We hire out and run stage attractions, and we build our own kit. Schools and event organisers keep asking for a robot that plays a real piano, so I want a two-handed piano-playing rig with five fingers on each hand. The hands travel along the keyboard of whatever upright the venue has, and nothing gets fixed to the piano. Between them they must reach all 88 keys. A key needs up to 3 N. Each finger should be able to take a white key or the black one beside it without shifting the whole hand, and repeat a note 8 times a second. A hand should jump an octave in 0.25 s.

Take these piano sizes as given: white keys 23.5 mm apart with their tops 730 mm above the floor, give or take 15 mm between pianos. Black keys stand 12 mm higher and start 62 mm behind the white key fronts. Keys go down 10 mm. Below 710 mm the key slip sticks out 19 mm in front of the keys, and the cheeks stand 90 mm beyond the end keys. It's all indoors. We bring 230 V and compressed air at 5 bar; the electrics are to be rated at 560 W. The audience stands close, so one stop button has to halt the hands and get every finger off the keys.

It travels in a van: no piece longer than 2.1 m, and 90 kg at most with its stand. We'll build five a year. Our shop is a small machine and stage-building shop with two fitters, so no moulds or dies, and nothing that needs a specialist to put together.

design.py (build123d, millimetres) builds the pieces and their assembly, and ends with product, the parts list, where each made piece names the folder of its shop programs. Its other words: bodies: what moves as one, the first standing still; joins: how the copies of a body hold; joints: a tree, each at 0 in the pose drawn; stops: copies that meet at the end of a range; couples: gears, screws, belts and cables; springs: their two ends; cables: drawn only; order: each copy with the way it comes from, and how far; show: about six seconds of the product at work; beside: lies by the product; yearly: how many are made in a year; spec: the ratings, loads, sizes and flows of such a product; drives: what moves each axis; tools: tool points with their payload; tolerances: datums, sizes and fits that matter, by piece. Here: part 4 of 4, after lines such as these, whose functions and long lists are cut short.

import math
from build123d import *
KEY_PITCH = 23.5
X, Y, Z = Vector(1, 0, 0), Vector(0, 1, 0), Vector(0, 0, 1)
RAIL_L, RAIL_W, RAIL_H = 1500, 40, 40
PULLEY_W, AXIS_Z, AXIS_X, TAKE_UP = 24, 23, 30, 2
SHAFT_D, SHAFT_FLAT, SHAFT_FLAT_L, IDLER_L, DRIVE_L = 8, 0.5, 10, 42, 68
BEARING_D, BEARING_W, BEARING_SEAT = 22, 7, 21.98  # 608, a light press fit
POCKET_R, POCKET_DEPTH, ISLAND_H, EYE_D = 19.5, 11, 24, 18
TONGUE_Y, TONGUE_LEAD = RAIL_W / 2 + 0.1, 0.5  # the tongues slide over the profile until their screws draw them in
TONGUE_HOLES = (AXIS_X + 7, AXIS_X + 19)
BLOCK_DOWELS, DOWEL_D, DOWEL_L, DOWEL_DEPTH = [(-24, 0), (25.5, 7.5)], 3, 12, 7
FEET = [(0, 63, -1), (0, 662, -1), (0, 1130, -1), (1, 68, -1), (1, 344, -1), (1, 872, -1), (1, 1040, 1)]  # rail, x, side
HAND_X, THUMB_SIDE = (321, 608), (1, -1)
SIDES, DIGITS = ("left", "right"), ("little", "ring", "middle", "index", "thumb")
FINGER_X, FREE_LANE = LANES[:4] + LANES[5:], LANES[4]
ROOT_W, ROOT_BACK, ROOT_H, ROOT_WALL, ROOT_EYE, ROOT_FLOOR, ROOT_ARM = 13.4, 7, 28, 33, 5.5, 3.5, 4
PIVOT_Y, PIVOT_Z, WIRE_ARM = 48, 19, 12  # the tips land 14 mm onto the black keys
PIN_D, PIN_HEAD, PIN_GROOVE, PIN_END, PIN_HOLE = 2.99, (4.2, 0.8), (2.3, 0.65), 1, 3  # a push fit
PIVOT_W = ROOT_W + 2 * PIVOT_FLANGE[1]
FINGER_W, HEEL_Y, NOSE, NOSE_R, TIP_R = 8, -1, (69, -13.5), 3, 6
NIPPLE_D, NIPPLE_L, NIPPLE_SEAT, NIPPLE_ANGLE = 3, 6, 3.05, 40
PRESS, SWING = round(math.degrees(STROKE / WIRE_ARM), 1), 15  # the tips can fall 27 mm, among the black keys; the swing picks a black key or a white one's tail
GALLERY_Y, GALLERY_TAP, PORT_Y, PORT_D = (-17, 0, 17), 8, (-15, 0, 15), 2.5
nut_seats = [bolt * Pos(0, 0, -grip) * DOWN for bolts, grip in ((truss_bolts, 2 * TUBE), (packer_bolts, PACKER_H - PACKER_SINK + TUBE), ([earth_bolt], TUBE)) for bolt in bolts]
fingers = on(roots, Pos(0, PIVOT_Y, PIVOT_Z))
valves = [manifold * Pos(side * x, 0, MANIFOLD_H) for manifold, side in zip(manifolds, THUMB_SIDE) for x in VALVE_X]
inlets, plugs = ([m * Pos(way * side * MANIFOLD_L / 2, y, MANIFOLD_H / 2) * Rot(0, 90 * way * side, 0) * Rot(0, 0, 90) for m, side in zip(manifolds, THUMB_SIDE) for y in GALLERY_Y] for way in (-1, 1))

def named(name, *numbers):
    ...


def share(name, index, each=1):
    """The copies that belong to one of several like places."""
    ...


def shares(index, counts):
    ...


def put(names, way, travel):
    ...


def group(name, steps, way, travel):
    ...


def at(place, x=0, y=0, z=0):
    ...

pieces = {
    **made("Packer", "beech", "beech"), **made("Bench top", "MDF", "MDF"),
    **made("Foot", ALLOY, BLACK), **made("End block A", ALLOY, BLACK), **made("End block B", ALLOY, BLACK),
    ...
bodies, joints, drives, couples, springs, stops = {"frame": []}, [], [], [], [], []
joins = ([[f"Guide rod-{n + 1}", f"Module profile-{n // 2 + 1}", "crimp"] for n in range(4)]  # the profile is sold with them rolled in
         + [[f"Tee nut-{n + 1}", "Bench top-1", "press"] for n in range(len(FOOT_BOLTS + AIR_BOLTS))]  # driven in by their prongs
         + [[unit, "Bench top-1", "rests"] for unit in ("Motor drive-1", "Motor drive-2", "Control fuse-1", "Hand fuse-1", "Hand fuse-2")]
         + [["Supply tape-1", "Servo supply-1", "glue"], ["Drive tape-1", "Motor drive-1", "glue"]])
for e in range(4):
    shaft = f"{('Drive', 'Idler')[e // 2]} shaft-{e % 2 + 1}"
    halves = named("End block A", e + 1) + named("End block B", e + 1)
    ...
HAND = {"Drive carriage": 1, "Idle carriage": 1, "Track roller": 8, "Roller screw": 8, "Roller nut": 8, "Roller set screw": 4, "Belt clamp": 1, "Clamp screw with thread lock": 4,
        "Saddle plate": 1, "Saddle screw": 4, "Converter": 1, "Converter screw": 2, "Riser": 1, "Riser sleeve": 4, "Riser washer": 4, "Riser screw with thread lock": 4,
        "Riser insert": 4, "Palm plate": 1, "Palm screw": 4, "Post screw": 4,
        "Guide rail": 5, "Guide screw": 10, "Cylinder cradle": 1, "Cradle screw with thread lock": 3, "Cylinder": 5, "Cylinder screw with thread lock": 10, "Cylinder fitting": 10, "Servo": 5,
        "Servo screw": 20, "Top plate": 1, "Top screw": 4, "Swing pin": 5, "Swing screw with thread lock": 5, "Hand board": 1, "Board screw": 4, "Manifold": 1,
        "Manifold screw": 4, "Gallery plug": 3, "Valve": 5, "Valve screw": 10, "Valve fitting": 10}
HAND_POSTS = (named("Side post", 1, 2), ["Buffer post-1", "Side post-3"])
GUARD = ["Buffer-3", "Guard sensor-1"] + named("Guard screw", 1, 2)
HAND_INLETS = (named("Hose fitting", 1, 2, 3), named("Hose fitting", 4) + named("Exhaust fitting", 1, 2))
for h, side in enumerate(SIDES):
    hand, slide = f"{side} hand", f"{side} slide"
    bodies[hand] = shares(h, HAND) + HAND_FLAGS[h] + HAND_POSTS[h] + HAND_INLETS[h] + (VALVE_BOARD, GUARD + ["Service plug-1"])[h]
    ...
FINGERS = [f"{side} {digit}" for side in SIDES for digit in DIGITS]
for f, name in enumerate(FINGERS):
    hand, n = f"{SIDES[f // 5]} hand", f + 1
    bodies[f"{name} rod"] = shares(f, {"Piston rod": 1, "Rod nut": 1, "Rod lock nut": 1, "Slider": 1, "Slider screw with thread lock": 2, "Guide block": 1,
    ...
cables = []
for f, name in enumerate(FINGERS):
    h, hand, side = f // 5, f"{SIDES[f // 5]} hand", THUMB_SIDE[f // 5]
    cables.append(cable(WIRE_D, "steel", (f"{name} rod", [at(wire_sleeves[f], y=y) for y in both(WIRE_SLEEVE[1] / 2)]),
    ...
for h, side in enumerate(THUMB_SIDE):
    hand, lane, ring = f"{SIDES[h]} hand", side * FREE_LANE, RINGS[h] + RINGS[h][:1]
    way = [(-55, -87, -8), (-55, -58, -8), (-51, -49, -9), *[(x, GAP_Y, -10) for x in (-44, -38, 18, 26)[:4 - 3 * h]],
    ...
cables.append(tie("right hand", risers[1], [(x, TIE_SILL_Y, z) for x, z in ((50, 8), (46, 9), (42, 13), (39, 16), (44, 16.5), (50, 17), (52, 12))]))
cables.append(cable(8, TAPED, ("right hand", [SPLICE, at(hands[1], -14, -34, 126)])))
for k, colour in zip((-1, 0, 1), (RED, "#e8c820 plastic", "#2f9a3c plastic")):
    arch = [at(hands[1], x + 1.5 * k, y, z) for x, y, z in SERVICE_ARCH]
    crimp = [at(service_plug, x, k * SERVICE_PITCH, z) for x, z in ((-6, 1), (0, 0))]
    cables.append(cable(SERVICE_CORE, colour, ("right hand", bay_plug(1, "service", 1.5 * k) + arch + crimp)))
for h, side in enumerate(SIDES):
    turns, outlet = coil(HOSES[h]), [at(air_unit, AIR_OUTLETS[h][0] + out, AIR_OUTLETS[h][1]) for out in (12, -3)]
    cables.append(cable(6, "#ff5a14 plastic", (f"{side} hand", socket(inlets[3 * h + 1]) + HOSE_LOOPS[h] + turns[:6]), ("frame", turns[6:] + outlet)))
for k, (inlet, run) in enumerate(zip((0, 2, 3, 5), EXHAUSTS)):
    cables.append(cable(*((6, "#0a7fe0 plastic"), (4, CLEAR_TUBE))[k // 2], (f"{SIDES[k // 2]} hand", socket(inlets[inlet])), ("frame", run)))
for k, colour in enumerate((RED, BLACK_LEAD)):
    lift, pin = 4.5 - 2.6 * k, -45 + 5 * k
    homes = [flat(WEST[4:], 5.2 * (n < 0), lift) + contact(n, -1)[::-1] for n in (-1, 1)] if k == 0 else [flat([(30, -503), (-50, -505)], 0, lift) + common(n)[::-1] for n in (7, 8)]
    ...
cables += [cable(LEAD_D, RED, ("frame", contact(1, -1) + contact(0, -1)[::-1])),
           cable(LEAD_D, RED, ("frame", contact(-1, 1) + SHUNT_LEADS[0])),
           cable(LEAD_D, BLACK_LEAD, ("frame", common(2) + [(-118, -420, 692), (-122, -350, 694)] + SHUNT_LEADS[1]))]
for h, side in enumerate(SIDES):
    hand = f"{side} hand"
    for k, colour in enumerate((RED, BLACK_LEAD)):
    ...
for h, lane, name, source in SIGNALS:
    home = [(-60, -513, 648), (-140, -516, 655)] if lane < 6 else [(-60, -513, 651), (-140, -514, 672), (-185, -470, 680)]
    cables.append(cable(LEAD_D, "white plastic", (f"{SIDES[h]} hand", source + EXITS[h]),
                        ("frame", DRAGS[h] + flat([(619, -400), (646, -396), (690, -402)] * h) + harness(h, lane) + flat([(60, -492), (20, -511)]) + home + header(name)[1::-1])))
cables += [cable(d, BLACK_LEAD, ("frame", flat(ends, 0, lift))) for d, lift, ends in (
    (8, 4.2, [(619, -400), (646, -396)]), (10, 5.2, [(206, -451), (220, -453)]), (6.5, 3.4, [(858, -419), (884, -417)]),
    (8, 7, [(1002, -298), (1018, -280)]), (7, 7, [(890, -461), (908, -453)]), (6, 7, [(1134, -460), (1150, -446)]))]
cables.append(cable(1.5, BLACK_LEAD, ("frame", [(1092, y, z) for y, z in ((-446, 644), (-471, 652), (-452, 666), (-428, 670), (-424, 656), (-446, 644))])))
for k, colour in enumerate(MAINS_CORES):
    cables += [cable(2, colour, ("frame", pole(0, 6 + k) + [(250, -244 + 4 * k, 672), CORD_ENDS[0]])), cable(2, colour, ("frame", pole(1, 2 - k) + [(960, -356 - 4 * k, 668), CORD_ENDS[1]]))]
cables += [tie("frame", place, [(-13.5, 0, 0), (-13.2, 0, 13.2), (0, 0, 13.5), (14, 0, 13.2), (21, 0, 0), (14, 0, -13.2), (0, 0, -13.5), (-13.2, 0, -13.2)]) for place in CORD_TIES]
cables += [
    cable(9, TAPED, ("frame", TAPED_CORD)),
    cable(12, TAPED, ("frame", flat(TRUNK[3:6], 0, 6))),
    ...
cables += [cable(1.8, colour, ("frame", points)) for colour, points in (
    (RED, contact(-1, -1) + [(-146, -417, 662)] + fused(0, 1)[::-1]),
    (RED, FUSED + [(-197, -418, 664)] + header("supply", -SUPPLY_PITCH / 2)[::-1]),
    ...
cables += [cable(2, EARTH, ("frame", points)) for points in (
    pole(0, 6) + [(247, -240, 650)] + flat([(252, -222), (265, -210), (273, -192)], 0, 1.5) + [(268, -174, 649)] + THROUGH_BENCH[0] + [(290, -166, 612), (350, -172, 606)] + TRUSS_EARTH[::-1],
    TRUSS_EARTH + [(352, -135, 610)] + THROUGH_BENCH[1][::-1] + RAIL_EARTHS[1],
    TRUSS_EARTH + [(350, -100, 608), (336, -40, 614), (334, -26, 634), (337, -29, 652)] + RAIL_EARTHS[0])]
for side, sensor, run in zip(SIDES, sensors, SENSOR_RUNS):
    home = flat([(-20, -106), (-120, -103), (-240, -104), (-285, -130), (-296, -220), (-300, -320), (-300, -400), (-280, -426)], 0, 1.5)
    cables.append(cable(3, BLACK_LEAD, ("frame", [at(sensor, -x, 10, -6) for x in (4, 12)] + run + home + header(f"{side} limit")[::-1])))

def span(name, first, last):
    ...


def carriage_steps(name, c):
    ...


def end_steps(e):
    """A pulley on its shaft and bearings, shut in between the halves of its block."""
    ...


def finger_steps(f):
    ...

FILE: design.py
def hand_steps(h):
    def step(name, way, travel):
        return put(share(name, h, {"Guide block": 5, "Slider": 5, "Slider screw with thread lock": 10, "Rod nut": 5, "Horn screw with thread lock": 5,
                                   "Wire nipple": 5, "Wire sleeve": 5, "Wire clamp": 5, "Wire screw with thread lock": 10, **HAND}[name]), way, travel)

    five, out = range(5 * h, 5 * h + 5), X * THUMB_SIDE[h]
    palm = [{"put": share("Palm plate", h)}, *[put(shares(f, {"Guide rail": 1, "Guide block": 1}), Z, 12) for f in five], step("Guide screw", -Z, 12),
            put(HAND_POSTS[h], Z, 10), step("Post screw", -Z, 14)]
    cradle = [{"put": share("Cylinder cradle", h)}, *[put(shares(f, {"Cylinder": 1, "Piston rod": 1}), Z, 10) for f in five], step("Cylinder screw with thread lock", -Z, 28),
              step("Cylinder fitting", Z, 8), step("Rod nut", Y, 14)]
    extras = ([put(["Board holder-1"], Z, 10), put(span("Holder screw", 1, 2), Z, 10), put(["Valve board-1"], -Y, 15), put(span("Board screw", 9, 12), -Y, 10)],
              [put(GUARD[:2], -X, 10), put(GUARD[2:], -X, 10)])
    bank = [{"put": share("Manifold", h)}, put(HAND_INLETS[h], -out, 10), step("Gallery plug", out, 10), step("Valve", Z, 10), step("Valve screw", Z, 24), step("Valve fitting", Z, 8)]
    return [step("Saddle plate", Z, 10), step("Saddle screw", Z, 16), step("Converter", Z, 10), step("Converter screw", Z, 16),
            *group(f"riser {h + 1}", [{"put": share("Riser", h)}, step("Riser insert", Z, 12)], Z, 10),
            step("Riser sleeve", Z, 32), step("Riser washer", Z, 24), step("Riser screw with thread lock", Z, 45), step("Hand board", Z, 15), step("Board screw", Z, 20),
            *group(f"palm {h + 1}", palm, Z, 12), step("Palm screw", Z, 14), step("Slider", Z, 10), step("Slider screw with thread lock", Z, 30),
            *[put(shares(f, {"Servo": 1, "Servo horn": 1}), Z, 32) for f in five], step("Servo screw", Z, 16),
            *group(f"cylinders {h + 1}", cradle, -Y, 12), step("Cradle screw with thread lock", Z, 50), {"put": share("Rod lock nut", h, 5), "path": [[0, 4.3, 0], [0, 0, 14]]},
            *[s for f in five for s in group(FINGERS[f], finger_steps(f), Z, 10)], step("Horn screw with thread lock", Z, 24),
            step("Wire nipple", Y.rotate(Axis.X, NIPPLE_ANGLE), 6),  # with its rope, which is threaded in from the front and crosses over the horn screw
            step("Wire sleeve", Z, 6), step("Wire clamp", Z, 16), step("Wire screw with thread lock", Z, 24), step("Swing pin", Z, 10),
            step("Top plate", Z, 30), step("Top screw", Z, 14), step("Swing screw with thread lock", Z, 14), *extras[h], *group(f"valve bank {h + 1}", bank, Z, 10), step("Manifold screw", Z, 40)]


def bolted(first, last, way, bolts=None, tail=21):
    """The tube is hollow: washers lead the pull to its side walls, and the lock nuts are drawn up to 4 N m only."""
    return [put(span("Truss washer", first, last), way, 12), *(bolts or [put(span("Truss bolt", first, last), way, 75)]),
            put(span("Truss washer", len(nut_seats) + first, len(nut_seats) + last), -way, tail), put(span("Truss nut", first, last), -way, tail + 1)]


order = [{"put": span("Levelling foot", 1, 8)}, put(span("Levelling nut", 1, 8), Z, 80), put(span("Levelling washer", 1, 8), Z, 70), put(span("Truss leg", 1, 4), Z, 70),
         put(span("Levelling washer", 9, 16), Z, 40), put(span("Levelling nut", 9, 16), Z, 40), put(span("Long truss", 1, 2), Z, 20), put(span("Short truss", 1, 2), Z, 20), *bolted(9, 16, Z),
         put(span("Middle truss", 1, 2), Z, 210), *bolted(1, 8, -X), put(span("Truss cube", 1, 2), Z, 210), *bolted(17, 20, -Y), *bolted(21, 24, Y),
         put(span("Packer", 1, 5), Z, 10), *bolted(25, 32, Z, [put(span("Packer bolt", 1, 8), Z, 75)], tail=26),
         *bolted(33, 33, Z, [put(["Truss earth lug-1"], Z, 10), put(["Earth bolt-1"], Z, 50)]),
         *group("bench", [{"put": ["Bench top-1"]}, put(span("Tee nut", 1, 16), -Z, 12)], Z, 10), put(span("Bench screw", 1, 10), Z, 34)]
for r in (0, 1):
    own_feet, inward = [k for k, foot in enumerate(FEET) if foot[0] == r], (-Y, Y)[r]
    nuts = [n for k in own_feet for n in share("Slot nut", k, 2)] + named("Slot nut", 15, 16) * r + named("Slot nut", 17 + r, 19 + r) + share("End stop nut", 1 - r)
    steps = [{"put": shares(r, {"Module profile": 1, "Guide rod": 2})}, put(nuts, X, RAIL_L)]
    for h in (0, 1):
        build = carriage_steps(f"{'Drive' if h == r else 'Idle'} carriage-{h + 1}", 2 * h + (h != r))
        if h == r:
            build += [put(share("Belt clamp", h), -Z, 14), put(share("Clamp screw with thread lock", h, 4), Z, 10)]
        steps += group(f"carriage {2 * r + h + 1}", build, X, RAIL_L)
    for e in (r, r + 2):
        out = X if e in (0, 3) else -X
        screws = share("Tongue screw", e, 4)
        steps += [put(share("Double slot nut", e, 2), out, 30), *group(f"end {e + 1}", end_steps(e), out, 30),
                  put(screws[:2], Y * -out.X, 14), put(screws[2:], Y * out.X, 14)]
    # The clamp's screws stay slack until the belt's ends are in; then the idler is jacked out to 100 N a run and locked
    steps += [{"put": share("Belt", r), "in_place": "threaded"}, put(share("Tension block", r), inward, 10), put(share("Tension block screw", r), inward, 20), put(share("Jack screw", r), X * (1 - 2 * r), 20),
              put(shares(r, {"Motor": 1, "Motor rotor": 1}), -Y, 25), put(share("Motor screw", r, 4), -Y, 20)]
    for k in own_feet:
        steps += [put(share("Foot", k), Y * FEET[k][2], 10), put(share("Foot screw", k, 2), Y * FEET[k][2], 16)]
    steps += [put(share("End stop", 1 - r), inward, 10), put(share("End stop screw", 1 - r, 2), inward, 20), put(share("Buffer", 1 - r), (-X, X)[r], 10),
              put(share("Rail earth lug", r), Y, 6), put(share("Earth washer", r), Y, 6), put(share("Earth screw", r), Y, 12)]
    if r:
        steps += [put(span("Limit sensor", 1, 2), Y, 10), put(span("Sensor screw", 1, 2), Y, 12), put(span("Limit flag", 1, 2), Y, 6), put(span("Flag screw", 1, 4), Y, 10),
                  put(["Flag-1"], -Y, 6), put(span("Flag screw", 5, 6), -Y, 10)]
    order += group(f"module {r + 1}", steps, Z, 20)
order += [put(span("Hold-down screw", 1, 14), Z, 24), *hand_steps(0), *hand_steps(1),
          put(["Motor supply-1", "Motor supply works-1", "Motor supply cover-1"], Z, 20),
          put(["Servo supply-1", "Servo supply works-1", "Servo supply cover-1"], Z, 20), put(["Supply tape-1"], Z, 50),
          *[put(shares(k, {"Motor drive": 1, "Drive terminals": 1}), Z, 20) for k in (0, 1)], put(["Drive tape-1"], Z, 20), put(["Service plug-1"], Z, 10),
          put(span("Board spacer", 1, 4), Z, 10), put(["Controller board-1"], Z, 10), put(["Stop box-1", "Stop button-1"], Z, 10), put(["Stop contactor-1"], Z, 10),
          put(["Shunt regulator-1", "Return block-1", "Control fuse-1", "Hand fuse-1", "Hand fuse-2", "Cord grip-1"], Z, 10),
          put(span("Fixing screw", 1, 12), Z, 20), put(span("Fixing screw", 13, 17), Z, 65),
          put(["Air bracket-1"], Z, 10), put(span("Bracket screw", 1, 2), Z, 20), put(["Air unit-1"], -Y, 10),
          put(span("Air unit screw", 1, 2), Y, 14), put(["Socket strip-1"], Z, 10)]


TIP_REACH, SEMITONE, SHARPS = PIVOT_Y + NOSE[0], 7 * KEY_PITCH / 12, (1, 3, 6, 8, 10)
KEY_STROKES = {False: 4.65, True: 2.3}  # the rod's travel when a white key and a black one are 10 mm down


def play(middles, seconds, *chords):
    """The hands' middles go to these white keys, counted from the left, while each finger swings to its note (MIDI numbers); then the chords are struck."""
    place = {f"{side} slide": key * KEY_PITCH - x for side, key, x in zip(SIDES, middles, HAND_X)} | {f"{name} swing": 0 for name in FINGERS}
    strikes = []
    for chord in chords:
        for name, note in chord.items():
            h, digit = divmod(FINGERS.index(name), 5)
            aside = (2 - middles[h]) * KEY_PITCH + (note - 23.5) * SEMITONE - THUMB_SIDE[h] * FINGER_X[digit]
            place[f"{name} swing"] = round(-math.degrees(math.asin(aside / TIP_REACH)), 1)
        strikes += [{"move": {f"{name} stroke": down * KEY_STROKES[note % 12 in SHARPS] for name, note in chord.items()}, "seconds": 0.2} for down in (1, 0)]
    return [{"move": place, "seconds": seconds}, *strikes]


product = {
    "name": "Two-handed pneumatic piano-playing robot",
    "yearly": 5,
    "pieces": pieces,
    "bodies": bodies,
    "joins": joins,
    "joints": joints,
    "stops": stops,
    "couples": couples,
    "springs": springs,
    "drives": drives,
    "tools": [{"on": f"Fingertip-{f + 1}", "at": at(fingers[f], 0, NOSE[0], NOSE[1] - TIP_R), "payload_kg": 0.3} for f in (2, 7)],
    "cables": cables,
    "order": order,
    "beside": ["Socket strip-1"],
    "show": [*play((14, 26), 0.3, {"left little": 40, "left middle": 43, "left thumb": 48, "right thumb": 60}, {"left ring": 41, "right index": 64}, {"left index": 45, "right ring": 67}),
             *play((6.25, 32.75), 0.7, {"left little": 25, "left thumb": 37, "right thumb": 70, "right little": 82}, {"left middle": 30, "right middle": 78}),
             *play((33, 49), 1.1, {"left little": 72, "left middle": 76, "left thumb": 81}, {"right thumb": 99}, {"right index": 103, "right little": 108}),
             {"move": {f"{side} slide": 0 for side in SIDES} | {f"{name} swing": 0 for name in FINGERS}, "seconds": 1}],
    "tolerances": {
        **{name: {"general": "ISO 2768-mK", "datums": [[-POCKET_R - 2, 0, 6], [BEARING_SEAT / 2, side * (POCKET_DEPTH + 4), 0]],
                  "features": [{"at": [0, side * (POCKET_DEPTH + 4), 0], "d": BEARING_SEAT, "size": "H7", "ra": 0.8},
                               {"at": [sum(TONGUE_HOLES) / 2, side * TONGUE_Y, 4 - AXIS_Z], "place": 0.05},
                               *[{"at": [x, side * 3, z], "size": "H7", "position": 0.03} for x, z in BLOCK_DOWELS]]}
           for name, side in (("End block A", 1), ("End block B", -1))},
        "Finger root": {"general": "ISO 2768-mK", "datums": [[0, -5, 0]], "features": [{"at": [ROOT_W / 2 - 1.5, PIVOT_Y, PIVOT_Z], "size": "H7", "ra": 1.6}]},
        **{name: {"general": "ISO 2768-mK", "features": [{"at": [-d / 2, 0, z], "size": [0, over], "ra": 0.4}]}  # ground over size, tight in the bearings' inner rings
           for name, d, z, over in (("Drive shaft", SHAFT_D, PULLEY_W / 2, 0.006), ("Idler shaft", SHAFT_D, PULLEY_W / 2, 0.006))},
        "Pivot pin": {"general": "ISO 2768-mK", "features": [{"at": [-PIN_D / 2, 0, PIVOT_W / 2], "size": [-0.004, 0], "ra": 0.4}]}},
    "spec": {"grams": 75000,
             "volts": 230, "watts": 560,
             "work": [{"drive": f"{side} middle stroke", "by": "fluid", "out": f"{side} middle press", "travel": PRESS, "newtons": 3 * NOSE[0], "rated": 28} for side in SIDES],
             "flows": [{"of": "air", "bar": 5, "bore": 2, "in": at(inlets[k], z=10), "out": at(valves[4], 0, y, 1)} for k, y in enumerate(PORT_Y)]},
}
